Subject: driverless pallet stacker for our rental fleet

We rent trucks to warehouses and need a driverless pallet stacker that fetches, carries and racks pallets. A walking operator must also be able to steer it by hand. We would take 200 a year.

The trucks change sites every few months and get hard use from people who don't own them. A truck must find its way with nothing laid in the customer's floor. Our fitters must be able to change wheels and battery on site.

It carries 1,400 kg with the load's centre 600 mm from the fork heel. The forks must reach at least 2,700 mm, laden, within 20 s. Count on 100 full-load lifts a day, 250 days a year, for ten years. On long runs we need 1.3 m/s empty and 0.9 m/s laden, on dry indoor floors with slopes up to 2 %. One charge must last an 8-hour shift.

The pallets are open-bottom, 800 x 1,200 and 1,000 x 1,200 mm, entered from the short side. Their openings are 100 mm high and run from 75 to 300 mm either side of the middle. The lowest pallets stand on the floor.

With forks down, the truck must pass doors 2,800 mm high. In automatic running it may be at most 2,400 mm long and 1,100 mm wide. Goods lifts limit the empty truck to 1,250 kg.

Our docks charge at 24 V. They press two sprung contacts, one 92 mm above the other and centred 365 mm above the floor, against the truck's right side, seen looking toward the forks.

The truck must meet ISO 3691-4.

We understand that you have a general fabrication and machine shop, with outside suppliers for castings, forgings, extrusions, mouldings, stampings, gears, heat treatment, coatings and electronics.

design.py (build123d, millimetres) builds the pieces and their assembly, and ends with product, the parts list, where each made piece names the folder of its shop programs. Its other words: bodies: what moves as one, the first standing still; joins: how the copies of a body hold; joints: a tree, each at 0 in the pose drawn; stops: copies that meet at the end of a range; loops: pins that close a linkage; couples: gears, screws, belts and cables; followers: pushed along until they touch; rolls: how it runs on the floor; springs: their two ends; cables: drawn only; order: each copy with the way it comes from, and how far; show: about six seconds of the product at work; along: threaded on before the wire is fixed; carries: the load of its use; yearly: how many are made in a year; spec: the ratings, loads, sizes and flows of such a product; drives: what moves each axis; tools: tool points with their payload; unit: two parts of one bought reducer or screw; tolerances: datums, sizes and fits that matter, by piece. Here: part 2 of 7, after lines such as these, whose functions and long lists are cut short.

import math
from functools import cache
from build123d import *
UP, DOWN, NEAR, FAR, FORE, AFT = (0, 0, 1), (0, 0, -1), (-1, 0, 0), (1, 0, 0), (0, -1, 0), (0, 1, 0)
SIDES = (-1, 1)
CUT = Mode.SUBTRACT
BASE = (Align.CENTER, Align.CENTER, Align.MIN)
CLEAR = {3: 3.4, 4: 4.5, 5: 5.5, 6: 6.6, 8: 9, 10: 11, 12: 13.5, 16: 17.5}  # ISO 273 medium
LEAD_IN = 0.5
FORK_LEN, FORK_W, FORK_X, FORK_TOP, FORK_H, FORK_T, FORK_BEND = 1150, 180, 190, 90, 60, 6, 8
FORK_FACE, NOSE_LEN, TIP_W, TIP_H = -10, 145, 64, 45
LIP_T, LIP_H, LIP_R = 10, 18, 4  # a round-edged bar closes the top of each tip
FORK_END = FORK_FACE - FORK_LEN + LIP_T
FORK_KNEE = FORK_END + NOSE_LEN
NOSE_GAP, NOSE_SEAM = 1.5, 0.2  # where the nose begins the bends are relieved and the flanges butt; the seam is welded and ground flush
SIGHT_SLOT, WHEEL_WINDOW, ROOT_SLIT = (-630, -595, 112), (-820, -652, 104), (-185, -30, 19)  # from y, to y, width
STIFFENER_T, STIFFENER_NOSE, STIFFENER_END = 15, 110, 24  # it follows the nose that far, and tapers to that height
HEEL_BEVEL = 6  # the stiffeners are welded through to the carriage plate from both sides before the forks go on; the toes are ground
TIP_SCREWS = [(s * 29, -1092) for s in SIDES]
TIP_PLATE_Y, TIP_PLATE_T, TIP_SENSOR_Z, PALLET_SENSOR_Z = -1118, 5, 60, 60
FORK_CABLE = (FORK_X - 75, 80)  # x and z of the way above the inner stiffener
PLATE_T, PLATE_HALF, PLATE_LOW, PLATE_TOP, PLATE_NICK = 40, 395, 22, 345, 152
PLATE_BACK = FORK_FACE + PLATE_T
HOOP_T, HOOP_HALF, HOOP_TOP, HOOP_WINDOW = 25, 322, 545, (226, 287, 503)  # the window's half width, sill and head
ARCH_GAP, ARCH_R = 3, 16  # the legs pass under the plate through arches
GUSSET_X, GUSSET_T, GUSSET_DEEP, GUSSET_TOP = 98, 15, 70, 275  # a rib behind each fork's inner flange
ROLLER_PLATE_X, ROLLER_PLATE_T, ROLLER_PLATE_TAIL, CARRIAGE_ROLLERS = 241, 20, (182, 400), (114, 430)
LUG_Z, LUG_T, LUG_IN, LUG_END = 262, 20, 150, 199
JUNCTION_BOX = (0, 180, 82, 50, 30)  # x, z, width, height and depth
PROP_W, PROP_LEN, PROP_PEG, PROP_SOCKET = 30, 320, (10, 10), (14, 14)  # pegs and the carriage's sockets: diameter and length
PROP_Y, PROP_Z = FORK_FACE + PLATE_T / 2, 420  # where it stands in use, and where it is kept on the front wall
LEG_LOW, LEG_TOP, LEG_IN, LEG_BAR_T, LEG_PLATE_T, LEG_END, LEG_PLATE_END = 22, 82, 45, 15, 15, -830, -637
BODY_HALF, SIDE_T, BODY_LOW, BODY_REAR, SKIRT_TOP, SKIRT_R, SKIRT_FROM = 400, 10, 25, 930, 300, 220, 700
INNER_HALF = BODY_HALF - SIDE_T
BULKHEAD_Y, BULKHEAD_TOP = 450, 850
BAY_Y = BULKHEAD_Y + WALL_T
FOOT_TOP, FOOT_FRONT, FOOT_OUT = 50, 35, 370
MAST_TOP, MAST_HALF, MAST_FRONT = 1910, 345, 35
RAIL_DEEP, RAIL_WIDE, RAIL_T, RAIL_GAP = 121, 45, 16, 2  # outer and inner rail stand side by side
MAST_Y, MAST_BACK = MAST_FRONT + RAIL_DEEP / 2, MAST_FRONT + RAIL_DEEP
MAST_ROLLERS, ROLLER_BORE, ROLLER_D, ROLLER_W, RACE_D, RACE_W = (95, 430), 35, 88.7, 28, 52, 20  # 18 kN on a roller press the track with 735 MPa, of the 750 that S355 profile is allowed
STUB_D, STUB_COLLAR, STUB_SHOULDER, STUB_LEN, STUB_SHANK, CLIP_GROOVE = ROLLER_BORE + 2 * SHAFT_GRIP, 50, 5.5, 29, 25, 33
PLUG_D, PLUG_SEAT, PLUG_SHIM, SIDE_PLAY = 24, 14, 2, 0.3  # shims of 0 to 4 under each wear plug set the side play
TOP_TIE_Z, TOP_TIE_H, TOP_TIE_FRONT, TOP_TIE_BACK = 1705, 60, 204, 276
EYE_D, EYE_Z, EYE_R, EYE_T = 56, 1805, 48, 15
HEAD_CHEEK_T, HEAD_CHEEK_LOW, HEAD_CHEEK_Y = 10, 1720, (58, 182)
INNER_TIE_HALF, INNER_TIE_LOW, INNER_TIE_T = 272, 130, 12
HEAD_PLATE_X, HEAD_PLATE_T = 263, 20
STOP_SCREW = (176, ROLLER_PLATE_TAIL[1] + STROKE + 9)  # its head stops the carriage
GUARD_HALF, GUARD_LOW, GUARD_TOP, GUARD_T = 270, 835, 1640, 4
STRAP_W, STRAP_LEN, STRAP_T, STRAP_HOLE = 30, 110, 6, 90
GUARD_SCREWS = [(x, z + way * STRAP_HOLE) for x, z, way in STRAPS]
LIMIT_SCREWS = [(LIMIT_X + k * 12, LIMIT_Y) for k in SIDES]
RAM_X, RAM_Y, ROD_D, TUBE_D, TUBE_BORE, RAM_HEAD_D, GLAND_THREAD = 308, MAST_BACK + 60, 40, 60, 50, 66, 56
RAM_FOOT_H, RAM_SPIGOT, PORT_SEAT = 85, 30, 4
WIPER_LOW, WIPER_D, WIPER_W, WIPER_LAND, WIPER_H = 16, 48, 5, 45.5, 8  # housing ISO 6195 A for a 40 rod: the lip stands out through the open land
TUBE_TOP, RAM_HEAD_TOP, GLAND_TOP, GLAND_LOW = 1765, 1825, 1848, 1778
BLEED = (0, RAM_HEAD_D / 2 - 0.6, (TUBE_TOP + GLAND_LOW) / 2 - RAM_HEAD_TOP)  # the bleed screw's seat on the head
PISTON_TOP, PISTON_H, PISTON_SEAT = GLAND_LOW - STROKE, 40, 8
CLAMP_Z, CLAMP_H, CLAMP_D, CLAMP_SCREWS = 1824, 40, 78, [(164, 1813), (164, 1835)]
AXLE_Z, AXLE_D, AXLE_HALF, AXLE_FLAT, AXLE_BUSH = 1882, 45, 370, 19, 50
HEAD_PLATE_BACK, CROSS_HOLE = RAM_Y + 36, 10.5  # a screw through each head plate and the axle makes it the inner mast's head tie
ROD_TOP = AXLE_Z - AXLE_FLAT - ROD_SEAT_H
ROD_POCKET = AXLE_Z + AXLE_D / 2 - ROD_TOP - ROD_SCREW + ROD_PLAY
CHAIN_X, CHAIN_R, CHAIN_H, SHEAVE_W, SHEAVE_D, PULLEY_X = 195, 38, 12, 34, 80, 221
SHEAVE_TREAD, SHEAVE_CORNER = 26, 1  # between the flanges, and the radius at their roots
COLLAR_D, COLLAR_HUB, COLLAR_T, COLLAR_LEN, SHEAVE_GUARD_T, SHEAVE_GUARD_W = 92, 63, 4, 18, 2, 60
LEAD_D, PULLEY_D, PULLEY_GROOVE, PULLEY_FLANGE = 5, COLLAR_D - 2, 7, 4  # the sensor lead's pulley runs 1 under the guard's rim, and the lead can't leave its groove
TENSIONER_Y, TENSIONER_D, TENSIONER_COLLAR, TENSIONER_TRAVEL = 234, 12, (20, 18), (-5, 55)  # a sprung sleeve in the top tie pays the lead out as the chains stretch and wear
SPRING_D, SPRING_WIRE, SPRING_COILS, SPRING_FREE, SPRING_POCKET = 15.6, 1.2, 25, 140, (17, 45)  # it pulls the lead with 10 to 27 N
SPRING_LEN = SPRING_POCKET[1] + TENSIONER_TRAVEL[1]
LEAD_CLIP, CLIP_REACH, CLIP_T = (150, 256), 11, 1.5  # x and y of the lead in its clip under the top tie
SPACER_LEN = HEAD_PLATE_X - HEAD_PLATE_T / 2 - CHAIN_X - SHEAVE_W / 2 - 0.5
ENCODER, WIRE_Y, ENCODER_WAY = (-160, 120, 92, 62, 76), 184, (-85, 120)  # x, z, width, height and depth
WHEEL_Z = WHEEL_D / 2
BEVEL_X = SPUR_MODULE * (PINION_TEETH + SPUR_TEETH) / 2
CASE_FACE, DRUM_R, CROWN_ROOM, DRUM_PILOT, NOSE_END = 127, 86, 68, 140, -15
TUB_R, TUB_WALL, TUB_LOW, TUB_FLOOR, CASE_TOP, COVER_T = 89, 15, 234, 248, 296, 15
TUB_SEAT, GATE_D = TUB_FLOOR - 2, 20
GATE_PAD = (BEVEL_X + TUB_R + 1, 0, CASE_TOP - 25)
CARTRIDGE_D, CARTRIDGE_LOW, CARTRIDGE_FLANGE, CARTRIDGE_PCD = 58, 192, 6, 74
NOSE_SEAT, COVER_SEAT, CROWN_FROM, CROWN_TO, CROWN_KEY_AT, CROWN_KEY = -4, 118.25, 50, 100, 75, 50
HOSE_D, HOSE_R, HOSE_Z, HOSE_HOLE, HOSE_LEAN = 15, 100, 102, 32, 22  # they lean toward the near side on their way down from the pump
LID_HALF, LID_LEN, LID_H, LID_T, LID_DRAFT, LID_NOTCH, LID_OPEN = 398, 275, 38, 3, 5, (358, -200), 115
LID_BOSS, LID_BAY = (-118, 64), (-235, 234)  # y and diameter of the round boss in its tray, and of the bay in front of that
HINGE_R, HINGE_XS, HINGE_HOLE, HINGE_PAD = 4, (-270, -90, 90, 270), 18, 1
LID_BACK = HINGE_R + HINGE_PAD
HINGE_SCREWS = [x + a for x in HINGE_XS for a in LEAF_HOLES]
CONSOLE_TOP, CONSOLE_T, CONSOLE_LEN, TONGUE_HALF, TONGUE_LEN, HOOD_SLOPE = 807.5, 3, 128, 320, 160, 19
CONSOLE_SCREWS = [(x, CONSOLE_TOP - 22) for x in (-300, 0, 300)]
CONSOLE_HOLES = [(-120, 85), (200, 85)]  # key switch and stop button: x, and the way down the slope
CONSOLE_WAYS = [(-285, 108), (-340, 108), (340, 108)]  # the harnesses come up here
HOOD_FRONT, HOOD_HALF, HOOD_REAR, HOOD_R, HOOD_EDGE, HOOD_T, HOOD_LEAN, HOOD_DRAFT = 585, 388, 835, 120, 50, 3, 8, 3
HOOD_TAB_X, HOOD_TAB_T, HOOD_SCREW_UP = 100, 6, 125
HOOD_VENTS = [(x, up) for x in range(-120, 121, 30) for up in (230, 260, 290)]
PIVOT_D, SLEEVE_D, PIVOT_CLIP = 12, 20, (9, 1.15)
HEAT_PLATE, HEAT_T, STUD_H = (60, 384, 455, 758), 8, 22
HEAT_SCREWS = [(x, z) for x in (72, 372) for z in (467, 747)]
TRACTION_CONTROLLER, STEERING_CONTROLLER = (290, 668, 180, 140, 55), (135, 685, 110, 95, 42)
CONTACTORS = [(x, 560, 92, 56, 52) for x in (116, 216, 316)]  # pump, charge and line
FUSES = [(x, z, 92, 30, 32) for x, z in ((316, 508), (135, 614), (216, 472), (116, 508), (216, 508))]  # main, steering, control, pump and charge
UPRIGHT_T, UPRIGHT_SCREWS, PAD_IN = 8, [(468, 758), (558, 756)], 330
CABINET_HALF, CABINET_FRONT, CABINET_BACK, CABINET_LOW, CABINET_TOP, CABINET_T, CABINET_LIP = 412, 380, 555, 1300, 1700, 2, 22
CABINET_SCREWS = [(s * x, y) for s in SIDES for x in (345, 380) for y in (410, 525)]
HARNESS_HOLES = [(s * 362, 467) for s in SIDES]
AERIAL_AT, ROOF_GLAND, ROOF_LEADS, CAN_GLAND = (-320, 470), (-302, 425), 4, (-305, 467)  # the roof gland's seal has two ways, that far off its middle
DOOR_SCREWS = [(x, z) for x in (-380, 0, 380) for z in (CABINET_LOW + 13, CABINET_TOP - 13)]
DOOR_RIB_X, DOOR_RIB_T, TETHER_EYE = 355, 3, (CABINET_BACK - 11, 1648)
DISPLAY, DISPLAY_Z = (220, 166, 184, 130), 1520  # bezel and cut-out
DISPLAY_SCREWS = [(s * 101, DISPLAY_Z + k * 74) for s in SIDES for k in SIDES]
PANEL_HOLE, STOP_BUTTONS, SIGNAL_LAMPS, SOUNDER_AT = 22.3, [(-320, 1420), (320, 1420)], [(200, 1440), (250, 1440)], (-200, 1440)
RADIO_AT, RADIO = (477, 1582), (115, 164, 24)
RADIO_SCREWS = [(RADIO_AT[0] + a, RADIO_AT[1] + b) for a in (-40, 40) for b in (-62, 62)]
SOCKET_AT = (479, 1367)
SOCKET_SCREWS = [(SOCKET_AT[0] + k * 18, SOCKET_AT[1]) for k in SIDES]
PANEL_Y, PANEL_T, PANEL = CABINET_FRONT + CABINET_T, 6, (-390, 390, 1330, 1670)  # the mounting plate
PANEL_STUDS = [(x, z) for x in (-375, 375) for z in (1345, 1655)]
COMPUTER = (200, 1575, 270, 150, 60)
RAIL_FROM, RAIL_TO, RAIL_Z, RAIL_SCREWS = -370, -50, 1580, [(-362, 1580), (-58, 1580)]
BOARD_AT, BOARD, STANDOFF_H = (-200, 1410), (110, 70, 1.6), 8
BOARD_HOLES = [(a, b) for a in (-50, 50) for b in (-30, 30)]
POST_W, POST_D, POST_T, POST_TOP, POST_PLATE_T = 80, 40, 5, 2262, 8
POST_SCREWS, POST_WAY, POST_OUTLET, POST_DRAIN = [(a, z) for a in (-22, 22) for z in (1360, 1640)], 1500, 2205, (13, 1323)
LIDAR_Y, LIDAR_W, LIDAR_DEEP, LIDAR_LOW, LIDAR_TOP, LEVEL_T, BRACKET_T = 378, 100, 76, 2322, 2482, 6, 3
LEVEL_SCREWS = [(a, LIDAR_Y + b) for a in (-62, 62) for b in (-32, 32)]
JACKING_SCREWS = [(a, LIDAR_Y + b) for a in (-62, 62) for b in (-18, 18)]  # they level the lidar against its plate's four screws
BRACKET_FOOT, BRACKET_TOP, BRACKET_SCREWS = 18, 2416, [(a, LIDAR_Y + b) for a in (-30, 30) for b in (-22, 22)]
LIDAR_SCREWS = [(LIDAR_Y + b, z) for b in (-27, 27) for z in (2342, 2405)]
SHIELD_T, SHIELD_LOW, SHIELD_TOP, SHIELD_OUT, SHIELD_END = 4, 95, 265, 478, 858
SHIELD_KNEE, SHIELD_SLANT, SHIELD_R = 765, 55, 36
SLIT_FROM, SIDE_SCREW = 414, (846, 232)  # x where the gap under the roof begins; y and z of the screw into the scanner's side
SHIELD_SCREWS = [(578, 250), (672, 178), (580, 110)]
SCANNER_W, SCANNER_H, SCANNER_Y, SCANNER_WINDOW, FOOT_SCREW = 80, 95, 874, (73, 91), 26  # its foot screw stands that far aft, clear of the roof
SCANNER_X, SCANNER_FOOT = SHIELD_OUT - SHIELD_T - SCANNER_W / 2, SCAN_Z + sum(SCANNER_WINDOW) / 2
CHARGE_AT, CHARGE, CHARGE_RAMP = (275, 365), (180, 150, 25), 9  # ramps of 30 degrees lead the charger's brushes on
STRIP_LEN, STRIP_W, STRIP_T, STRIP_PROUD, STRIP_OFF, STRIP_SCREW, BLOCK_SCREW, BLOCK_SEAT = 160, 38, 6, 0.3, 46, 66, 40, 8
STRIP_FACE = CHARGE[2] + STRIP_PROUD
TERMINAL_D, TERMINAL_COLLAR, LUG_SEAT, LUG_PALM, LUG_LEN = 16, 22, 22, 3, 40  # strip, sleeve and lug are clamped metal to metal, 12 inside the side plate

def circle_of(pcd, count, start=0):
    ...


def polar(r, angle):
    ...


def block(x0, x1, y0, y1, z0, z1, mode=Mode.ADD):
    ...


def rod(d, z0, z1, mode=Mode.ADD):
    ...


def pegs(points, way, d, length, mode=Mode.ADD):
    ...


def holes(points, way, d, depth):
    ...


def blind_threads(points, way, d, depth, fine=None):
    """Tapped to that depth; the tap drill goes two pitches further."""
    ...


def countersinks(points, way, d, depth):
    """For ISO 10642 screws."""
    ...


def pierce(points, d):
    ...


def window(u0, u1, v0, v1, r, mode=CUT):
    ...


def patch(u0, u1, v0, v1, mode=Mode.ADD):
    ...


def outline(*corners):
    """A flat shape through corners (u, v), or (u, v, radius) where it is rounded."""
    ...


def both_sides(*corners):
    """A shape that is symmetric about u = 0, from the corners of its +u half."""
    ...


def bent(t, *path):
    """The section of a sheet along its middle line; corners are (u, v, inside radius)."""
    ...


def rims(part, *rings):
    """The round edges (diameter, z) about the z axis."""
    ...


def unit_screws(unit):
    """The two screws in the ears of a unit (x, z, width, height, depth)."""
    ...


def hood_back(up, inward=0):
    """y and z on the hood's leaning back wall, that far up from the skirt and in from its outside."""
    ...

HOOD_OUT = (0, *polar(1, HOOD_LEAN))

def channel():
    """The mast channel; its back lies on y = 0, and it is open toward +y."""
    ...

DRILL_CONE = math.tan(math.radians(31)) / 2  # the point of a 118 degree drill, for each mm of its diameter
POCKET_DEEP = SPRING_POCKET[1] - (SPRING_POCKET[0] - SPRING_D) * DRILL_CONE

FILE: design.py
def make_top_tie():
    room, pocket = RAM_HEAD_D / 2 + 2, SPRING_POCKET[0]
    with BuildPart() as tie:
        with BuildSketch():
            add(both_sides((238, TOP_TIE_FRONT, 15), (INNER_TIE_HALF, MAST_BACK + 16, 15), (MAST_HALF - RAIL_WIDE + 2, MAST_BACK), (MAST_HALF, MAST_BACK), (MAST_HALF, RAM_Y - room), (RAM_X - room, RAM_Y - room, room), (RAM_X - room, TOP_TIE_BACK, 15)))
            pierce([(s * CHAIN_X, RAM_Y + CHAIN_R) for s in SIDES], CLEAR[16])
            pierce([(PULLEY_X, TENSIONER_Y)], TENSIONER_D)
        extrude(amount=TOP_TIE_H)
        blind_threads([(x, y, 0) for x, y in LIMIT_SCREWS], UP, 4, 10)
        holes([(PULLEY_X, TENSIONER_Y, 0)], UP, pocket, POCKET_DEEP)
        with Locations((PULLEY_X, TENSIONER_Y, POCKET_DEEP)):  # the drill's cone centres the spring
            Cone(pocket / 2, 0, pocket * DRILL_CONE, align=BASE, mode=CUT)
        blind_threads([(LEAD_CLIP[0] - CLIP_REACH, LEAD_CLIP[1], 0)], UP, 5, 11)
    return tie.part


def make_lifting_eye():
    low = TOP_TIE_Z + TOP_TIE_H
    with BuildPart() as eye:
        with BuildSketch(Plane.XZ):
            rise = math.tan(math.radians(75))
            apex = EYE_Z + EYE_R / math.cos(math.radians(75))
            add(outline(((apex - low) / rise, low), (0, apex, EYE_R), (-(apex - low) / rise, low)))
            pierce([(0, EYE_Z)], EYE_D)
        extrude(amount=-EYE_T)
    return eye.part


def make_head_cheek():
    with BuildPart() as cheek:
        with BuildSketch(Plane.YZ):
            add(outline((HEAD_CHEEK_Y[0], HEAD_CHEEK_LOW, 5), (MAST_BACK, HEAD_CHEEK_LOW, 5), (HEAD_CHEEK_Y[1], 1790, 10), (HEAD_CHEEK_Y[1], GLAND_TOP, 5), (MAST_BACK - 8, GLAND_TOP + 10, 5), (MAST_BACK - 8, MAST_TOP, 5), (HEAD_CHEEK_Y[0], MAST_TOP, 5)))
            pierce(CLAMP_SCREWS, CLEAR[8])
        extrude(amount=HEAD_CHEEK_T / 2, both=True)
    return cheek.part


def make_guard_strap():
    with BuildPart() as strap:
        with BuildSketch(Plane.XZ):
            add(both_sides((STRAP_W / 2, 0), (STRAP_W / 2, STRAP_LEN, 8)))
            pierce([(0, STRAP_HOLE)], 6)
        extrude(amount=STRAP_T)
    return strap.part


def make_mast_guard():
    with BuildPart() as guard:
        with BuildSketch(Plane.XZ):
            window(-GUARD_HALF, GUARD_HALF, GUARD_LOW, GUARD_TOP, 10, Mode.ADD)
            pierce(GUARD_SCREWS, 8)  # room for the sheet to grow
        extrude(amount=-GUARD_T)
    return guard.part


# ---- Inner mast


def make_inner_rail():
    with BuildPart() as rail:
        with BuildSketch(Plane.XY.offset(FOOT_TOP)):
            add(channel())
        extrude(amount=MAST_TOP - FOOT_TOP)
        holes([(0, 0, z) for z in MAST_ROLLERS], AFT, STUB_SHANK, RAIL_T)
    return rail.part


def make_inner_tie():
    with BuildPart() as tie:
        with BuildSketch(Plane.XZ):
            patch(-INNER_TIE_HALF, INNER_TIE_HALF, INNER_TIE_LOW, LUG_Z)
            for s in SIDES:  # room for the anchor's nuts and the sensor cable
                window(s * (CHAIN_X - 24), s * (PULLEY_X + 8), LUG_Z - 42, LUG_Z + 20, 8)
        extrude(amount=-INNER_TIE_T)
    return tie.part


def make_head_plate():
    with BuildPart() as plate:
        with BuildSketch(Plane.YZ):
            add(outline((MAST_BACK, 1780), (MAST_BACK + 14, 1780), (MAST_BACK + 28, GLAND_TOP + 3, 10), (HEAD_PLATE_BACK, GLAND_TOP + 3, 18), (HEAD_PLATE_BACK, MAST_TOP + 3, 18), (MAST_BACK, MAST_TOP + 3, 3)))
            pierce([(RAM_Y, AXLE_Z)], AXLE_D)
            pierce([STOP_SCREW], 12)
        extrude(amount=HEAD_PLATE_T / 2, both=True)
        holes([(0, HEAD_PLATE_BACK, AXLE_Z)], FORE, CROSS_HOLE, HEAD_PLATE_BACK - RAM_Y)
        blind_threads([(0, RAM_Y, AXLE_Z)], FORE, 10, AXLE_D / 2 + 19)
    return plate.part


def make_roller_stub():
    """Its collar takes a 4 mm fillet weld under the roller's hollow side; the bevel on its shank a groove weld, ground flush."""
    clip, shank = STUB_SHOULDER + RACE_W, STUB_SHANK - 0.1
    with BuildPart() as stub:
        rod(shank, -RAIL_T, 0)
        rod(STUB_COLLAR, 0, STUB_SHOULDER)
        rod(STUB_D, STUB_SHOULDER, STUB_LEN)
        rod(STUB_D, clip, clip + 1.6, CUT)
        rod(CLIP_GROOVE, clip, clip + 1.6)  # DIN 471 groove
        rod(PLUG_D, PLUG_SEAT, STUB_LEN, CUT)
        chamfer(rims(stub, (STUB_D, STUB_LEN), (PLUG_D, STUB_LEN)), LEAD_IN)
        chamfer(rims(stub, (shank, -RAIL_T)), 5)
    return stub.part


def make_wear_plug():
    with BuildPart() as plug:
        rod(PLUG_D + 0.08, PLUG_SEAT + PLUG_SHIM, RAIL_GAP + RAIL_WIDE - RAIL_T - SIDE_PLAY)
        chamfer(plug.edges().filter_by(GeomType.CIRCLE), LEAD_IN)
    return plug.part


def make_sheave_axle():
    with BuildPart() as axle:
        rod(AXLE_D - 0.05, -AXLE_HALF, AXLE_HALF)
        chamfer(axle.edges().filter_by(GeomType.CIRCLE), 1)
        for s in SIDES:
            blind_threads([(0, 0, s * AXLE_HALF)], (0, 0, -s), 10, 20)
            block(-AXLE_D, AXLE_D, -AXLE_D, -AXLE_FLAT, s * RAM_X - 21, s * RAM_X + 21, CUT)  # the rod bears here
            holes([(0, AXLE_D / 2, s * RAM_X)], FORE, CLEAR[12], AXLE_D)
            holes([(0, AXLE_D / 2, s * RAM_X)], FORE, 20, ROD_POCKET)
            holes([(AXLE_D / 2, 0, s * HEAD_PLATE_X)], NEAR, CROSS_HOLE, AXLE_D)
    return axle.part


def make_chain_sheave():
    with BuildPart() as sheave:
        rod(2 * CHAIN_R - CHAIN_H, -SHEAVE_W / 2, SHEAVE_W / 2)
        for s in SIDES:
            rod(SHEAVE_D, s * SHEAVE_TREAD / 2, s * SHEAVE_W / 2)  # leaf chain BL 446 runs on the hardened tread between the flanges
        fillet(rims(sheave, *[(2 * CHAIN_R - CHAIN_H, s * SHEAVE_TREAD / 2) for s in SIDES]), SHEAVE_CORNER)
        rod(AXLE_BUSH, -SHEAVE_W / 2, SHEAVE_W / 2, CUT)  # wrapped bush 45 x 50
        chamfer(rims(sheave, *[(d, s * SHEAVE_W / 2) for d in (AXLE_BUSH, SHEAVE_D) for s in SIDES]), LEAD_IN)
    return sheave.part


def make_sheave_collar():
    with BuildPart() as collar:
        rod(COLLAR_D, -COLLAR_T, 0)
        rod(COLLAR_HUB, -COLLAR_LEN, 0)
        rod(AXLE_D, -COLLAR_LEN, 0, CUT)
        chamfer(rims(collar, (AXLE_D, 0), (AXLE_D, -COLLAR_LEN), (COLLAR_HUB, -COLLAR_LEN)), LEAD_IN)
        holes([(COLLAR_HUB / 2, 0, -11)], NEAR, 6, 12)
    return collar.part


def make_sheave_guard():
    with BuildPart() as guard:
        with BuildSketch(Plane.XZ):
            patch(COLLAR_D / 2, COLLAR_D / 2 + SHEAVE_GUARD_T, -SHEAVE_GUARD_W / 2, SHEAVE_GUARD_W / 2)
        revolve(axis=Axis.Z, revolution_arc=180)
    return guard.part


def make_sheave_spacer():
    with BuildPart() as spacer:
        rod(AXLE_D + 10, 0, SPACER_LEN)
        rod(AXLE_D + 2, 0, SPACER_LEN, CUT)
    return spacer.part


def make_cable_pulley():
    middle = PULLEY_X - CHAIN_X - SHEAVE_W / 2 - 0.25
    with BuildPart() as pulley:
        rod(AXLE_D + 12, 0, SPACER_LEN)
        rod(2 * CHAIN_R - LEAD_D, middle - PULLEY_GROOVE / 2, middle + PULLEY_GROOVE / 2)
        for s in SIDES:
            rod(PULLEY_D, middle + s * PULLEY_GROOVE / 2, middle + s * (PULLEY_GROOVE / 2 + PULLEY_FLANGE))
        rod(AXLE_D + 0.2, 0, SPACER_LEN, CUT)
        chamfer(rims(pulley, (AXLE_D + 0.2, 0), (AXLE_D + 0.2, SPACER_LEN)), LEAD_IN)
    return pulley.part


TENSIONER_CLIP = TOP_TIE_H + TENSIONER_TRAVEL[1] - TENSIONER_TRAVEL[0]


def make_tensioner_sleeve():
    """The sensor lead runs through it, and is gripped by a gland in its collar. Collar and clip stop on the top tie."""
    (collar, high), (groove, wide), stem, top = TENSIONER_COLLAR, PIVOT_CLIP, TENSIONER_D - 0.3, TENSIONER_CLIP + 5
    with BuildPart() as sleeve:
        rod(collar, -high, 0)
        rod(stem, 0, top)
        rod(stem, TENSIONER_CLIP, TENSIONER_CLIP + wide, CUT)
        rod(groove, TENSIONER_CLIP, TENSIONER_CLIP + wide)  # DIN 6799 groove
        rod(LEAD_D + 1.5, -high, top, CUT)
        chamfer(rims(sleeve, (stem, top), (LEAD_D + 1.5, top), (collar, -high)), 0.8)
        blind_threads([(0, 0, -high)], UP, 12, 11, 1.5)
    return sleeve.part


def make_tensioner_spring():
    with BuildPart() as spring:
        rod(SPRING_D, 0, SPRING_LEN)
        rod(SPRING_D - 2 * SPRING_WIRE, 0, SPRING_LEN, CUT)
    return spring.part


# ---- Rams: single-acting, the rod is the plunger


def make_cylinder_tube():
    with BuildPart() as tube:
        rod(TUBE_D, FOOT_TOP + RAM_FOOT_H, TUBE_TOP)
        rod(TUBE_BORE, FOOT_TOP + RAM_FOOT_H, TUBE_TOP, CUT)
    return tube.part


def make_cylinder_foot():
    port = HOSE_Z - FOOT_TOP
    with BuildPart() as foot:
        rod(RAM_SPIGOT, -12, 0)
        rod(TUBE_D, 0, RAM_FOOT_H)
        rod(TUBE_BORE - 0.3, RAM_FOOT_H, RAM_FOOT_H + 10)
        chamfer(rims(foot, (RAM_SPIGOT, -12), (TUBE_BORE - 0.3, RAM_FOOT_H + 10)), 1)
        rod(10, port - 8, RAM_FOOT_H + 10, CUT)
        holes([(0, TUBE_D / 2, port)], FORE, 28, PORT_SEAT)  # port M18 x 1.5, ISO 9974
        blind_threads([(0, TUBE_D / 2 - PORT_SEAT, port)], FORE, 18, 14)
        holes([(0, TUBE_D / 2, port)], FORE, 8, TUBE_D / 2)
    return foot.part


def make_cylinder_head():
    low = TUBE_TOP - RAM_HEAD_TOP
    with BuildPart() as head:
        rod(RAM_HEAD_D, low - 10, 0)
        rod(TUBE_D + 0.3, low - 10, low, CUT)
        rod(TUBE_BORE, low, 0, CUT)
        rod(GLAND_THREAD + 0.6, -32, -27, CUT)
        rod(GLAND_THREAD, -27, 0, CUT)
        chamfer(rims(head, (TUBE_BORE, -32)), 1)
        holes([BLEED], AFT, 12, 2)
        holes([BLEED], FORE, 6, 12)
    return head.part


def make_cylinder_gland():
    low, top = GLAND_LOW - RAM_HEAD_TOP, GLAND_TOP - RAM_HEAD_TOP
    with BuildPart() as gland:
        rod(TUBE_BORE - 0.08, low, low + 4)
        rod(45.2, low + 4, low + 8)  # O-ring groove
        rod(TUBE_BORE - 0.08, low + 8, -26)
        rod(GLAND_THREAD, -26, -5)
        rod(GLAND_THREAD - 3, -5, 0)
        rod(RAM_HEAD_D, 0, top)
        rod(ROD_D + 0.1, low, top, CUT)
        rod(50, 3, 11, CUT)  # rod seal 40 x 50 x 7
        rod(WIPER_D, WIPER_LOW, WIPER_LOW + WIPER_W, CUT)
        rod(WIPER_LAND, WIPER_LOW, top, CUT)
        chamfer(rims(gland, (TUBE_BORE - 0.08, low), (ROD_D + 0.1, low), (RAM_HEAD_D, top)), LEAD_IN)
        holes([(s * 28.5, 0, top) for s in SIDES], DOWN, 4, 5)  # for a pin spanner
    return gland.part


def make_piston_rod():
    low = PISTON_TOP - PISTON_SEAT
    with BuildPart() as ram:
        rod(ROD_D, low, ROD_TOP)  # no lead-in, so the seals go on over a fitting cone
        blind_threads([(0, 0, ROD_TOP)], DOWN, 10, 22)
        blind_threads([(0, 0, low)], UP, 12, 24)
    return ram.part


def make_piston():
    with BuildPart() as piston:
        rod(TUBE_BORE - 0.3, -PISTON_H, 0)
        rod(ROD_D + 0.05, -PISTON_SEAT, 0, CUT)
        rod(CLEAR[12], -PISTON_H, 0, CUT)
        chamfer(rims(piston, (TUBE_BORE - 0.3, -PISTON_H), (ROD_D + 0.05, 0)), LEAD_IN)
        for s in SIDES:
            block(s * 22.5, s * 26, -15, 15, -PISTON_H, 0, CUT)  # the oil passes these flats
    return piston.part


def make_cylinder_clamp():
    with BuildPart() as clamp:
        with BuildSketch():
            Circle(CLAMP_D / 2)
            add(outline((-18, 0), (-18, MAST_BACK + 2 - RAM_Y, 4), (MAST_HALF - RAM_X, MAST_BACK + 2 - RAM_Y), (MAST_HALF - RAM_X, 0)))
            fillet([v for v in vertices() if -40 < v.Y < -5], 8)
            Circle(RAM_HEAD_D / 2 + 0.15, mode=CUT)
        extrude(amount=CLAMP_H / 2, both=True)
        blind_threads([(MAST_HALF - RAM_X, y - RAM_Y, z - CLAMP_Z) for y, z in CLAMP_SCREWS], NEAR, 8, 14)
    return clamp.part


# ---- Carriage and forks: one weldment


def make_carriage_plate():
    half, sill, _ = HOOP_WINDOW
    arch = LEG_IN + LEG_BAR_T + ARCH_GAP
    with BuildPart() as plate:
        with BuildSketch(Plane.XZ.offset(-FORK_FACE)):
            add(both_sides((PLATE_HALF, PLATE_LOW, 15), (PLATE_HALF, PLATE_NICK - 16, 6), (PLATE_HALF - 12, PLATE_NICK, 6), (PLATE_HALF, PLATE_NICK + 16, 6), (PLATE_HALF, PLATE_TOP, 45),
                           (half, PLATE_TOP), (half, sill + 42, 20), (162, sill, 20)))
            for s in SIDES:
                window(s * FORK_X - arch, s * FORK_X + arch, 0, FORK_TOP - FORK_T, ARCH_R)
            pierce([(s * FORK_CABLE[0], FORK_CABLE[1]) for s in SIDES], 7)
            pierce([(0, PALLET_SENSOR_Z)], 18)
        extrude(amount=-PLATE_T)
        blind_threads([(x, PLATE_BACK, z) for x, z in unit_screws(JUNCTION_BOX)], FORE, 5, 10)
        holes([(s * FORK_X, PROP_Y, FORK_TOP - FORK_T) for s in SIDES], UP, *PROP_SOCKET)  # the prop's upper peg
    return plate.part


def make_carriage_hoop():
    half, sill, head = HOOP_WINDOW
    with BuildPart() as hoop:
        with BuildSketch(Plane.XZ.offset(-FORK_FACE)):
            add(both_sides((HOOP_HALF, PLATE_TOP), (HOOP_HALF, HOOP_TOP, 6)))
            window(-half, half, sill, head, 15)
        extrude(amount=-HOOP_T)
    return hoop.part


def make_heel_gusset():
    low, back = FORK_TOP - FORK_H, PLATE_BACK + GUSSET_DEEP
    with BuildPart() as gusset:
        with BuildSketch(Plane.YZ):
            add(outline((PLATE_BACK, low), (PLATE_BACK + 20, low), (back, FORK_TOP, 30), (back, FORK_TOP + 50, 30), (PLATE_BACK + 15, GUSSET_TOP), (PLATE_BACK, GUSSET_TOP)))
        extrude(amount=GUSSET_T / 2, both=True)
    return gusset.part


def make_roller_plate():
    low, top = CARRIAGE_ROLLERS[0] - 29, CARRIAGE_ROLLERS[1] + 35
    hoop, back, (tail, tail_top) = FORK_FACE + HOOP_T, MAST_Y + 35, ROLLER_PLATE_TAIL
    with BuildPart() as plate:
        with BuildSketch(Plane.YZ):  # its foot is cut back, so that the weld goes round it clear of the arch
            add(outline((PLATE_BACK, low + 15), (MAST_Y - 25, low, 25), (back, low, 25), (back, LUG_Z, 3), (tail, LUG_Z), (tail, tail_top), (back, tail_top, 5), (back, top, 25),
                        (hoop, top + 40), (hoop, PLATE_TOP + 8), (PLATE_BACK, PLATE_TOP + 8, 5)))
            pierce([(MAST_Y, z) for z in CARRIAGE_ROLLERS], STUB_SHANK)
        extrude(amount=ROLLER_PLATE_T / 2, both=True)
    return plate.part


def make_chain_lug():
    out = ROLLER_PLATE_X - ROLLER_PLATE_T / 2
    with BuildPart() as lug:
        with BuildSketch():
            add(outline((LUG_IN, PLATE_BACK), (out, PLATE_BACK), (out, LUG_END, 10), (LUG_IN, LUG_END, 10)))
            pierce([(CHAIN_X, RAM_Y - CHAIN_R)], CLEAR[16])
            pierce([(-ENCODER[0], WIRE_Y)], 5)  # takes the draw wire's end on the near side
            pierce([(PULLEY_X, RAM_Y - CHAIN_R)], 12)  # and the sensor cable's gland on the far side
        extrude(amount=LUG_T / 2, both=True)
    return lug.part


FORK_EDGE = FORK_BEND + FORK_T
FORK_FLAT = [(FORK_W / 2 - FORK_EDGE, FORK_FACE), (FORK_W / 2 - FORK_EDGE, FORK_KNEE), (TIP_W / 2 - FORK_EDGE, FORK_END)]  # the edge of the flat top
NOSE_TURN = math.atan2((FORK_W - TIP_W) / 2, NOSE_LEN)


def make_fork():
    section = outline((-1, 0), (FORK_EDGE, 0, FORK_EDGE), (FORK_EDGE, -FORK_H), (FORK_BEND, -FORK_H), (FORK_BEND, -FORK_T, FORK_BEND), (-1, -FORK_T))
    root, knee, tip = (Vector(*p, 0) for p in FORK_FLAT)
    along = (tip - knee).normalized()
    nose = Plane(knee + along * NOSE_GAP, x_dir=Vector(UP).cross(along), z_dir=along)
    length, butt = (tip - knee).length - NOSE_GAP, FORK_BEND * math.tan(NOSE_TURN / 2) - NOSE_SEAM / 2
    with BuildPart() as fork:
        with BuildSketch(Plane(root, x_dir=FAR, z_dir=FORE)):
            add(section)
        extrude(amount=(knee - root).length - NOSE_GAP)
        with BuildSketch(nose):
            add(section)
        extrude(amount=length)
        for way, start in ((Vector(FORE), knee - Vector(FORE) * NOSE_GAP), (along, knee - along * butt)):  # the flanges reach on to the seam
            with BuildSketch(Plane(start, x_dir=Vector(UP).cross(way), z_dir=way)):
                patch(FORK_BEND, FORK_EDGE, -FORK_H, -FORK_EDGE - 2)
            extrude(amount=NOSE_GAP + butt)
        with BuildSketch(Plane(nose.origin, x_dir=-along, z_dir=nose.x_dir).reverse()):  # the nose's underside rises
            Polygon((0, FORK_H), (-length, FORK_H), (-length, TIP_H), align=None)
        extrude(amount=2 * FORK_EDGE, both=True, mode=CUT)
        mirror(about=Plane.YZ)
        with BuildSketch():
            add(both_sides(*FORK_FLAT))
            for y0, y1, width in (SIGHT_SLOT, WHEEL_WINDOW):
                window(-width / 2, width / 2, y0, y1, 12)
            for x in (s * (LEG_IN + LEG_BAR_T / 2) for s in SIDES):
                window(x - ROOT_SLIT[2] / 2, x + ROOT_SLIT[2] / 2, *ROOT_SLIT[:2], 9)
        extrude(amount=-FORK_T)
        countersinks([(x, y, 0) for x, y in TIP_SCREWS], DOWN, 5, FORK_T)
    return fork.part


def make_fork_lip():
    with BuildPart() as lip:
        with BuildSketch(Plane.YZ):
            RectangleRounded(LIP_T, LIP_H, LIP_R)
        extrude(amount=TIP_W / 2 - FORK_EDGE, both=True)
    return lip.part


def stiffener_blank():
    """It lies along the flange, x = 0 being its middle at the heel, and is bent with the nose."""
    high, out = FORK_H - FORK_EDGE, FORK_BEND - STIFFENER_T / 2
    knee = Vector(0, FORK_KNEE - out * math.tan(NOSE_TURN / 2))
    along = Vector(-math.sin(NOSE_TURN), -math.cos(NOSE_TURN))
    end = knee + along * STIFFENER_NOSE
    with BuildPart() as bar:
        with BuildSketch():
            add(bent(STIFFENER_T, (0, FORK_FACE), (knee.X, knee.Y, 2 * STIFFENER_T), (end.X, end.Y)))
        extrude(amount=high / 2, both=True)
        with BuildSketch(Plane(end, x_dir=along, z_dir=along.cross(Vector(UP)))):
            for s in SIDES:
                add(outline((0, s * STIFFENER_END / 2), (0, s * high / 2), (15 - STIFFENER_NOSE, s * high / 2)))
        extrude(amount=STIFFENER_T, both=True, mode=CUT)
    return bar.part


def make_fork_stiffener():
    with BuildPart() as bar:
        add(stiffener_blank())
        chamfer(bar.edges().filter_by(Axis.Z).group_by(Axis.Y)[-1], HEEL_BEVEL)
    return bar.part


def make_tip_plate():
    y, z, screws = TIP_PLATE_Y + TIP_PLATE_T / 2, FORK_TOP - FORK_T - TIP_PLATE_T / 2, TIP_SCREWS[0][1]
    with BuildPart() as plate:
        with BuildSketch(Plane.YZ):
            add(bent(TIP_PLATE_T, (screws + 10, z), (y, z, TIP_PLATE_T), (y, TIP_SENSOR_Z - 16)))
        extrude(amount=37, both=True)
        with BuildSketch():
            add(both_sides((37, screws + 10, 3), (37, screws - 8, 3), (20, screws - 12), (20, TIP_PLATE_Y)))
        extrude(amount=FORK_TOP, mode=Mode.INTERSECT)
        holes([(u, v, FORK_TOP - FORK_T) for u, v in TIP_SCREWS], DOWN, 5, TIP_PLATE_T)
        holes([(0, TIP_PLATE_Y, TIP_SENSOR_Z)], AFT, 18, TIP_PLATE_T)
    return plate.part


# ---- Covers


def lid_body(inset):
    """The lid's outside, or its inside one wall further in. The hinge axis is x; the lid reaches toward -y."""
    back, wall = -LID_BACK / math.cos(math.radians(LID_DRAFT)), inset / math.cos(math.radians(LID_DRAFT))
    with BuildPart() as body:
        with BuildSketch():
            window(wall - LID_HALF, LID_HALF - wall, wall - LID_LEN, back - wall, 22 - wall, Mode.ADD)
        extrude(amount=LID_H - inset, taper=LID_DRAFT)
        fillet(body.edges().group_by(Axis.Z)[-1], 8 - inset)
        with BuildSketch(Plane.XY.offset(LID_H - 7 - inset)):  # the tray for papers
            window(-355 - inset * 0.4, 355 + inset * 0.4, -178 - inset * 0.4, -42 + inset * 0.4, 30 + inset * 0.4, Mode.ADD)
        extrude(amount=7, taper=-45, mode=CUT)
        with BuildSketch(Plane.XY.offset(LID_H - 10 - inset)):
            with Locations((0, LID_BAY[0])):
                Circle(LID_BAY[1] / 2 + inset * 0.4)
            patch(-LID_HALF, LID_HALF, -172 - inset * 0.4, 0, Mode.INTERSECT)
        extrude(amount=3, taper=-45, mode=CUT)
        with Locations((0, LID_BOSS[0], LID_H - 10 - inset)):
            Cone(LID_BOSS[1] / 2 + 3 - inset * 0.4, LID_BOSS[1] / 2 - 7 - inset * 0.4, 10, align=BASE)
    return body.part


def lid_back(up, inward=0):
    """y and z on the lid's back wall, that far up from the hinge axis and in from its outside."""
    sin, cos = math.sin(math.radians(LID_DRAFT)), math.cos(math.radians(LID_DRAFT))
    return -(LID_BACK + inward) * cos - up * sin, up * cos - (LID_BACK + inward) * sin


LID_OUT = (0, *polar(1, LID_DRAFT))


def make_lid():
    with BuildPart() as lid:
        add(lid_body(0))
        add(lid_body(LID_T), mode=CUT)
        with BuildSketch():  # the mast stands here
            window(-LID_NOTCH[0], LID_NOTCH[0], -LID_LEN - 20, LID_NOTCH[1], 10, Mode.ADD)
        extrude(amount=LID_H, mode=CUT)
        holes([(x, *lid_back(HINGE_HOLE, 5)) for x in HINGE_SCREWS], LID_OUT, CLEAR[4], 6)
    return lid.part

def console_top(down, inward=0):
    """y and z on the console, that far down its slope and in from its top."""
    sin, cos = math.sin(math.radians(HOOD_SLOPE)), math.cos(math.radians(HOOD_SLOPE))
    return BAY_Y + down * cos - inward * sin, CONSOLE_TOP - down * sin - inward * cos


CONSOLE_OUT = (0, *polar(1, 90 - HOOD_SLOPE))


def make_console():
    middle = CONSOLE_T / 2
    knee = middle * (1 + math.sin(math.radians(HOOD_SLOPE))) / math.cos(math.radians(HOOD_SLOPE))
    with BuildPart() as console:
        with BuildSketch(Plane.YZ):
            add(bent(CONSOLE_T, (BAY_Y + middle, CONSOLE_TOP - 35), (*console_top(knee, middle), 4), console_top(TONGUE_LEN, middle)))
        extrude(amount=INNER_HALF - 1, both=True)
        with BuildSketch(Plane((0, *console_top(0)), x_dir=FAR, z_dir=CONSOLE_OUT)):  # a tongue is left, on which the hood's front edge lies
            for s in SIDES:
                window(s * TONGUE_HALF, s * (BODY_HALF + 10), CONSOLE_LEN, TONGUE_LEN + 20, 8, Mode.ADD)
        extrude(amount=-CONSOLE_T - 1, mode=CUT)
        holes([(x, BAY_Y, z) for x, z in CONSOLE_SCREWS], AFT, 6.4, CONSOLE_T)  # clinch nuts M5
        holes([(x, *console_top(down, 4)) for x, down in CONSOLE_HOLES], CONSOLE_OUT, PANEL_HOLE, 5)
        holes([(x, *console_top(down, 4)) for x, down in CONSOLE_WAYS], CONSOLE_OUT, 20, 5)
    return console.part


def hood_body(inset):
    """The hood's outside, or its inside one wall further in, running on past its front and lower edges."""
    lean = Plane((0, *hood_back(-60)), x_dir=FAR, z_dir=(0, *polar(1, 90 + HOOD_LEAN)))
    deep, draft = HOOD_REAR - HOOD_FRONT, math.tan(math.radians(HOOD_DRAFT))
    with BuildPart() as body:
        with BuildSketch(lean):
            add(both_sides((HOOD_HALF - inset + 100 * draft, -deep - 100), (HOOD_HALF - inset - (deep - inset) * draft, -inset, HOOD_R - inset)))
        extrude(amount=700)
        top = Plane((0, *console_top(0, inset - HOOD_T - 0.6)), x_dir=FAR, z_dir=CONSOLE_OUT)
        split(bisect_by=top, keep=Keep.BOTTOM)
        fillet(body.faces().sort_by(Axis.Z)[-1].edges().sort_by(Axis.Y)[1:], HOOD_EDGE - inset)
    return body.part


def make_hood():
    with BuildPart() as hood:
        add(hood_body(0))
        add(hood_body(HOOD_T), mode=CUT)
        block(-BODY_HALF, BODY_HALF, HOOD_FRONT, BODY_REAR, SKIRT_TOP + 0.5, BULKHEAD_TOP, Mode.INTERSECT)
        holes([(s * HOOD_TAB_X, *hood_back(HOOD_SCREW_UP, 5)) for s in SIDES], HOOD_OUT, 8, 6)
        holes([(x, *hood_back(up, 5)) for x, up in HOOD_VENTS], HOOD_OUT, 11, 6)
    return hood.part


# ---- Cabinet, post and sensors' mounts


def make_upright():
    top = CABINET_LOW - UPRIGHT_T
    with BuildPart() as upright:
        with BuildSketch(Plane.YZ):
            add(outline((448, 657, 4), (570, 657, 4), (580, 780, 60), (564, 990, 200), (548, top), (385, top), (385, 1100, 60), (424, 980, 100), (440, 800, 200)))
            pierce(UPRIGHT_SCREWS, CLEAR[10])
        extrude(amount=UPRIGHT_T / 2, both=True)
    return upright.part


def make_upright_gusset():
    with BuildPart() as gusset:
        with BuildSketch(Plane.XZ):
            add(outline((0, 0), (BODY_HALF - PAD_IN - 4, 0), (8, -160), (0, -160)))
        extrude(amount=UPRIGHT_T / 2, both=True)
    return gusset.part


def make_upright_pad():
    with BuildPart() as pad:
        with BuildSketch():
            patch(PAD_IN, BODY_HALF + UPRIGHT_T, 385, 548)
            pierce([p for p in CABINET_SCREWS if p[0] > 0], CLEAR[6])
            pierce(HARNESS_HOLES[1:], 34)
        extrude(amount=UPRIGHT_T / 2, both=True)
    return pad.part


def make_cabinet_shell():
    m = CABINET_T / 2
    front, back, low, top = CABINET_FRONT + m, CABINET_BACK - m, CABINET_LOW + m, CABINET_TOP - m
    with BuildPart() as shell:
        with BuildSketch(Plane.YZ):
            add(bent(CABINET_T, (back, CABINET_LOW + CABINET_LIP), (back, low, 2), (front, low, 2), (front, top, 2), (back, top, 2), (back, CABINET_TOP - CABINET_LIP)))
        extrude(amount=CABINET_HALF - CABINET_T, both=True)
        holes([(x, y, CABINET_LOW) for x, y in CABINET_SCREWS], UP, 8.75, CABINET_T)  # clinch nuts M6
        holes([(x, y, CABINET_LOW) for x, y in HARNESS_HOLES], UP, PANEL_HOLE, CABINET_T)
        holes([(*CAN_GLAND, CABINET_LOW)], UP, 12.3, CABINET_T)
        holes([(*AERIAL_AT, CABINET_TOP), (*ROOF_GLAND, CABINET_TOP)], DOWN, PANEL_HOLE, CABINET_T)
        holes([(x, CABINET_BACK, z) for x, z in DOOR_SCREWS], FORE, 5.4, CABINET_T)  # clinch nuts M4
        holes([(x, CABINET_FRONT, z) for x, z in POST_SCREWS], AFT, CLEAR[5], CABINET_T)
        holes([(x, CABINET_FRONT, z) for x, z in PANEL_STUDS], AFT, 5, CABINET_T)
        holes([(0, CABINET_FRONT, POST_WAY)], AFT, 22, CABINET_T)
    return shell.part


def cabinet_end(radio):
    with BuildPart() as end:
        with BuildSketch(Plane.YZ):
            window(CABINET_FRONT, CABINET_BACK, CABINET_LOW, CABINET_TOP, 2 * CABINET_T, Mode.ADD)
            if radio:
                pierce(RADIO_SCREWS, CLEAR[4])
                pierce([RADIO_AT, SOCKET_AT], 22)
                pierce(SOCKET_SCREWS, 4.2)  # clinch nuts M3
        extrude(amount=CABINET_T / 2, both=True)
    return end.part


def make_near_cabinet_end():
    return cabinet_end(True)


def make_far_cabinet_end():
    return cabinet_end(False)


def make_cabinet_door():
    with BuildPart() as door:
        with BuildSketch(Plane.XZ):
            window(-CABINET_HALF, CABINET_HALF, CABINET_LOW + 2, CABINET_TOP - 2, 4, Mode.ADD)
            window(-DISPLAY[2] / 2, DISPLAY[2] / 2, DISPLAY_Z - DISPLAY[3] / 2, DISPLAY_Z + DISPLAY[3] / 2, 2)
            pierce(DOOR_SCREWS + DISPLAY_SCREWS, CLEAR[4])
            pierce(STOP_BUTTONS + SIGNAL_LAMPS + [SOUNDER_AT], PANEL_HOLE)
            with Locations((-270, 1600), (270, 1600)), GridLocations(14, 0, 9, 1):  # vents
                SlotOverall(70, 5, rotation=90, mode=CUT)
        extrude(amount=-CABINET_T)
    return door.part


def make_door_rib():
    """Its hook stands on the cabinet's lower lip while the door's screws are out, and its eye takes a tether."""
    lip, (y, z) = CABINET_LOW + CABINET_LIP + 0.5, TETHER_EYE
    inner = CABINET_BACK - CABINET_T - 1
    with BuildPart() as rib:
        with BuildSketch(Plane.YZ):
            add(outline((CABINET_BACK, lip), (CABINET_BACK, z + 10), (y - 9, z + 10, 8), (y - 9, lip - 14, 4), (inner - 3, lip - 14), (inner, lip - 9), (inner, lip)))
            pierce([TETHER_EYE], 6)
        extrude(amount=DOOR_RIB_T / 2, both=True)
    return rib.part


def make_mounting_plate():
    with BuildPart() as plate:
        with BuildSketch(Plane.XZ):
            window(*PANEL, 5, Mode.ADD)
            pierce(POST_SCREWS + PANEL_STUDS, CLEAR[5])
            pierce([(0, POST_WAY)], 22)
            pierce(unit_screws(COMPUTER) + RAIL_SCREWS, 5)
            with Locations(BOARD_AT):
                pierce(BOARD_HOLES, 3)
        extrude(amount=-PANEL_T)
    return plate.part


def make_io_board():
    with BuildPart() as board:
        with BuildSketch():
            RectangleRounded(*BOARD[:2], 2)
            pierce(BOARD_HOLES, 3.2)
        extrude(amount=BOARD[2])
    return board.part


def make_heat_plate():
    with BuildPart() as plate:
        with BuildSketch(Plane.XZ):
            window(*HEAT_PLATE, 5, Mode.ADD)
            pierce(HEAT_SCREWS, CLEAR[6])
            pierce([p for unit in (TRACTION_CONTROLLER, STEERING_CONTROLLER, *FUSES, *CONTACTORS) for p in unit_screws(unit)], 5)
        extrude(amount=-HEAT_T)
    return plate.part


def make_post():
    with BuildPart() as post:
        with BuildSketch(Plane.XY.offset(CABINET_LOW)):
            RectangleRounded(POST_W, POST_D, POST_T + 2)
            RectangleRounded(POST_W - 2 * POST_T, POST_D - 2 * POST_T, 2, mode=CUT)
        extrude(amount=POST_TOP - CABINET_LOW)
        holes([(x, POST_D / 2, z) for x, z in POST_SCREWS], FORE, 5, POST_T)
        holes([(0, POST_D / 2, POST_WAY)], FORE, 22, POST_T)
        holes([(-POST_W / 2, 0, POST_OUTLET)], FAR, 16, POST_T)
        holes([(POST_DRAIN[0], -POST_D / 2, POST_DRAIN[1])], AFT, 16, POST_T)
    return post.part


def make_post_plate():
    with BuildPart() as plate:
        with BuildSketch():
            window(-78, 78, LIDAR_Y - 48, LIDAR_Y + 46, 4, Mode.ADD)
            pierce(LEVEL_SCREWS, 5)
        extrude(amount=POST_PLATE_T)
    return plate.part


def make_levelling_plate():
    with BuildPart() as plate:
        with BuildSketch():
            window(-70, 70, LIDAR_Y - 44, LIDAR_Y + 42, 4, Mode.ADD)
            pierce(LEVEL_SCREWS, CLEAR[5])
            pierce(BRACKET_SCREWS + JACKING_SCREWS, 5)
        extrude(amount=LEVEL_T)
    return plate.part


LEVEL_Z = POST_TOP + POST_PLATE_T
BRACKET_Z = LEVEL_Z + LEVEL_T


def make_lidar_bracket():
    x, z = (LIDAR_W + BRACKET_T) / 2, BRACKET_Z + BRACKET_T / 2
    with BuildPart() as bracket:
        with BuildSketch(Plane.XZ):
            add(bent(BRACKET_T, (BRACKET_FOOT, z), (x, z, 4), (x, BRACKET_TOP)))
        extrude(amount=LIDAR_DEEP / 2, both=True)
        with BuildSketch(Plane.YZ):
            with Locations((0, 2312), (0, 2395)):
                SlotOverall(38, 30, mode=Mode.ADD)
            with Locations((0, 2360)):
                SlotOverall(36, 16)
            with Locations(*[(y - LIDAR_Y, z) for y, z in LIDAR_SCREWS]):
                Circle(CLEAR[4] / 2)
        extrude(amount=LIDAR_W, both=True, mode=CUT)
        holes([(a, y - LIDAR_Y, BRACKET_Z) for a, y in BRACKET_SCREWS if a > 0], UP, CLEAR[5], BRACKET_T)
    return bracket.part


def shield_knee(x):
    """Where the inside of the shield's slanted face crosses x."""
    slant = math.radians(SHIELD_SLANT)
    return x, SHIELD_KNEE + (x - BODY_HALF - SHIELD_T / 2) / math.tan(slant) + SHIELD_T / 2 / math.sin(slant)


def scanner_shield(side):
    inner, outer = BODY_HALF + SHIELD_T / 2, SHIELD_OUT - SHIELD_T / 2
    along = Vector(side * math.sin(math.radians(SHIELD_SLANT)), math.cos(math.radians(SHIELD_SLANT)))
    slit = Vector(side * SLIT_FROM, shield_knee(SLIT_FROM)[1])
    with BuildPart() as shield:
        with BuildSketch(Plane.XY.offset(SHIELD_LOW)):
            add(bent(SHIELD_T, (side * inner, 552), (side * inner, SHIELD_KNEE, 6), (side * outer, SHIELD_KNEE + (outer - inner) / math.tan(math.radians(SHIELD_SLANT)), SHIELD_R), (side * outer, SHIELD_END)))
        extrude(amount=SHIELD_TOP - SHIELD_LOW)
        with Locations(Plane(slit, x_dir=along, z_dir=UP)), Locations((0, 0, SCANNER_FOOT + SHIELD_T)):  # the gap under the roof
            Box(200, 200, SHIELD_TOP, align=(Align.MIN, Align.CENTER, Align.MIN), mode=CUT)
        holes([(side * BODY_HALF, y, z) for y, z in SHIELD_SCREWS], (side, 0, 0), CLEAR[8], SHIELD_T)
        holes([(side * SHIELD_OUT, *SIDE_SCREW)], (-side, 0, 0), CLEAR[8], SHIELD_T)
    return shield.part


def make_near_scanner_shield():
    return scanner_shield(-1)


def make_far_scanner_shield():
    return scanner_shield(1)


def make_scanner_roof():
    with BuildPart() as roof:
        with BuildSketch():
            add(outline((BODY_HALF, 735), (BODY_HALF + 8, 735, 4), (450, 775, 30), (SHIELD_OUT + 3, 815, 30), (SHIELD_OUT + 3, 888, 48), (390, 888, 36), (390, 800, 30)))
        extrude(amount=SHIELD_T / 2, both=True)
    return roof.part


def make_scanner_shelf():
    inner, aft = SHIELD_OUT - SHIELD_T, SCANNER_Y + SCANNER_W / 2
    with BuildPart() as shelf:
        with BuildSketch():
            add(outline(shield_knee(SLIT_FROM), (*shield_knee(inner), SHIELD_R), (inner, aft, 38), (inner - SCANNER_W, aft, 38), (inner - SCANNER_W, 815, 20)))
            pierce([(SCANNER_X, SCANNER_Y + FOOT_SCREW)], CLEAR[8])
        extrude(amount=SHIELD_T / 2, both=True)
    return shelf.part


def make_charging_block():
    long, high, thick = CHARGE
    with BuildPart() as holder:
        Box(long, high, thick, align=BASE)
        with BuildSketch(Plane.XY.offset(thick)), Locations(*[(0, k * STRIP_OFF) for k in SIDES]):
            RectangleRounded(STRIP_LEN + 0.5, STRIP_W + 0.5, 5)
        extrude(amount=STRIP_PROUD - STRIP_T, mode=CUT)
        for k in SIDES:
            holes([(k * BLOCK_SCREW, k * STRIP_OFF, 0)], UP, CLEAR[6], thick)
            holes([(k * BLOCK_SCREW, k * STRIP_OFF, BLOCK_SEAT)], UP, 20, thick)
            holes([(-STRIP_SCREW, k * STRIP_OFF, 0)], UP, 6, thick)
            holes([(STRIP_SCREW, k * STRIP_OFF, 0)], UP, TERMINAL_D + 0.5, thick)
        chamfer([e for e in holder.edges().filter_by(Axis.X).group_by(Axis.Z)[-1] if abs(e.center().Y) > high / 2 - 1], 6)
        with BuildSketch(Plane.XZ):
            for s in SIDES:
                add(outline((s * long / 2, thick), (s * (long / 2 - CHARGE_RAMP), thick), (s * long / 2, thick - CHARGE_RAMP * math.tan(math.radians(30)))))
        extrude(amount=high, both=True, mode=CUT)
    return holder.part


def make_charging_strip():
    with BuildPart() as strip:
        with BuildSketch():
            RectangleRounded(STRIP_LEN, STRIP_W, 6)
        extrude(amount=STRIP_T)
        countersinks([(-STRIP_SCREW, 0, STRIP_T)], DOWN, 6, STRIP_T)
        countersinks([(STRIP_SCREW, 0, STRIP_T)], DOWN, 8, STRIP_T)
    return strip.part


def make_terminal_sleeve():
    top = STRIP_FACE - STRIP_T
    with BuildPart() as sleeve:
        rod(TERMINAL_D, -LUG_SEAT, top)
        rod(TERMINAL_COLLAR, -LUG_SEAT, -0.1)  # just clear of the block, which the screw doesn't load
        rod(8.5, -LUG_SEAT, top, CUT)
        chamfer(rims(sleeve, (TERMINAL_D, top), (TERMINAL_COLLAR, -LUG_SEAT)), LEAD_IN)
    return sleeve.part


# ---- Drive unit: the motor stands still on the steering axis, and the gear case turns under it. Oil stands up to the spur wheel,
# and the case cover lies on liquid gasket

COVER_SCREWS = [polar(TUB_R - 7.5, a) for a in (105, 165, 195, 255)] + [(BEVEL_X + u, v) for u, v in (polar(TUB_R - 7.5, a) for a in (-85, -30, 30, 85))]
COVER_DOWELS = [(45, TUB_R - 7.5), (BEVEL_X + TUB_R - 7.5, 0)]
CARTRIDGE_SCREWS = [(BEVEL_X + u, v) for u, v in circle_of(CARTRIDGE_PCD, 4, 45)]
WHEEL_AXIS = Axis((0, 0, WHEEL_Z), FAR)


@cache
def case_outside():
    """The case as cast: it parts on y = 0, and every face leans away from there."""
    with BuildPart() as case:
        with BuildSketch(Plane.XY.offset(TUB_LOW)):
            with Locations((BEVEL_X / 2, 0)):
                SlotCenterToCenter(BEVEL_X, 2 * TUB_R)
        extrude(amount=CASE_TOP - TUB_LOW)
        with BuildSketch(Plane.YZ):
            add(outline((-100, TUB_LOW + 2.5), (0, TUB_LOW), (100, TUB_LOW + 2.5), (100, 200), (-100, 200)))
        extrude(amount=200, both=True, mode=CUT)
        with BuildSketch(Plane.XY.offset(WHEEL_Z + 30)):  # the neck
            with Locations((BEVEL_X, 0)):
                Ellipse(37.5, 52)
        extrude(amount=TUB_LOW + 6 - WHEEL_Z - 30)
        with BuildSketch(Plane.XY.offset(WHEEL_Z)):  # the drum round the crown wheel, and its nose inside the wheel
            add(outline((NOSE_END - 1, 0), (NOSE_END - 1, 45), (36, 47, 10), (49, DRUM_R, 6), (CASE_FACE, DRUM_R), (CASE_FACE, 0)))
        revolve(axis=WHEEL_AXIS)
        with BuildSketch():
            add(outline((NOSE_END - 1, 0), (NOSE_END, 50), (NOSE_END - 5, 50), (NOSE_END - 5, -50), (NOSE_END, -50)))
        extrude(amount=2 * WHEEL_Z - 40, mode=CUT)
        pegs([GATE_PAD], NEAR, GATE_D, 5)
    return case.part


@cache
def case_room():
    """What the sand core leaves hollow."""
    with BuildPart() as room:
        with BuildSketch(Plane.XY.offset(TUB_FLOOR)):
            with Locations((BEVEL_X / 2, 0)):
                SlotCenterToCenter(BEVEL_X, 2 * (TUB_R - TUB_WALL))
        extrude(amount=CASE_TOP - TUB_FLOOR + 40)
        fillet(room.edges().group_by(Axis.Z)[0], 5)
        with BuildSketch(Plane.XY.offset(WHEEL_Z)):
            add(outline((NOSE_END - 40, 0), (NOSE_END - 40, 28), (NOSE_SEAT + 3, 28), (NOSE_SEAT + 3, 33), (16, 33), (19, 37, 3), (46, 37.5, 6), (58, CROWN_ROOM, 6), (CASE_FACE + 40, CROWN_ROOM), (CASE_FACE + 40, 0)))
        revolve(axis=WHEEL_AXIS)
        pegs([(BEVEL_X, 0, WHEEL_Z + 40)], UP, CARTRIDGE_D - 6, 100)
    return room.part
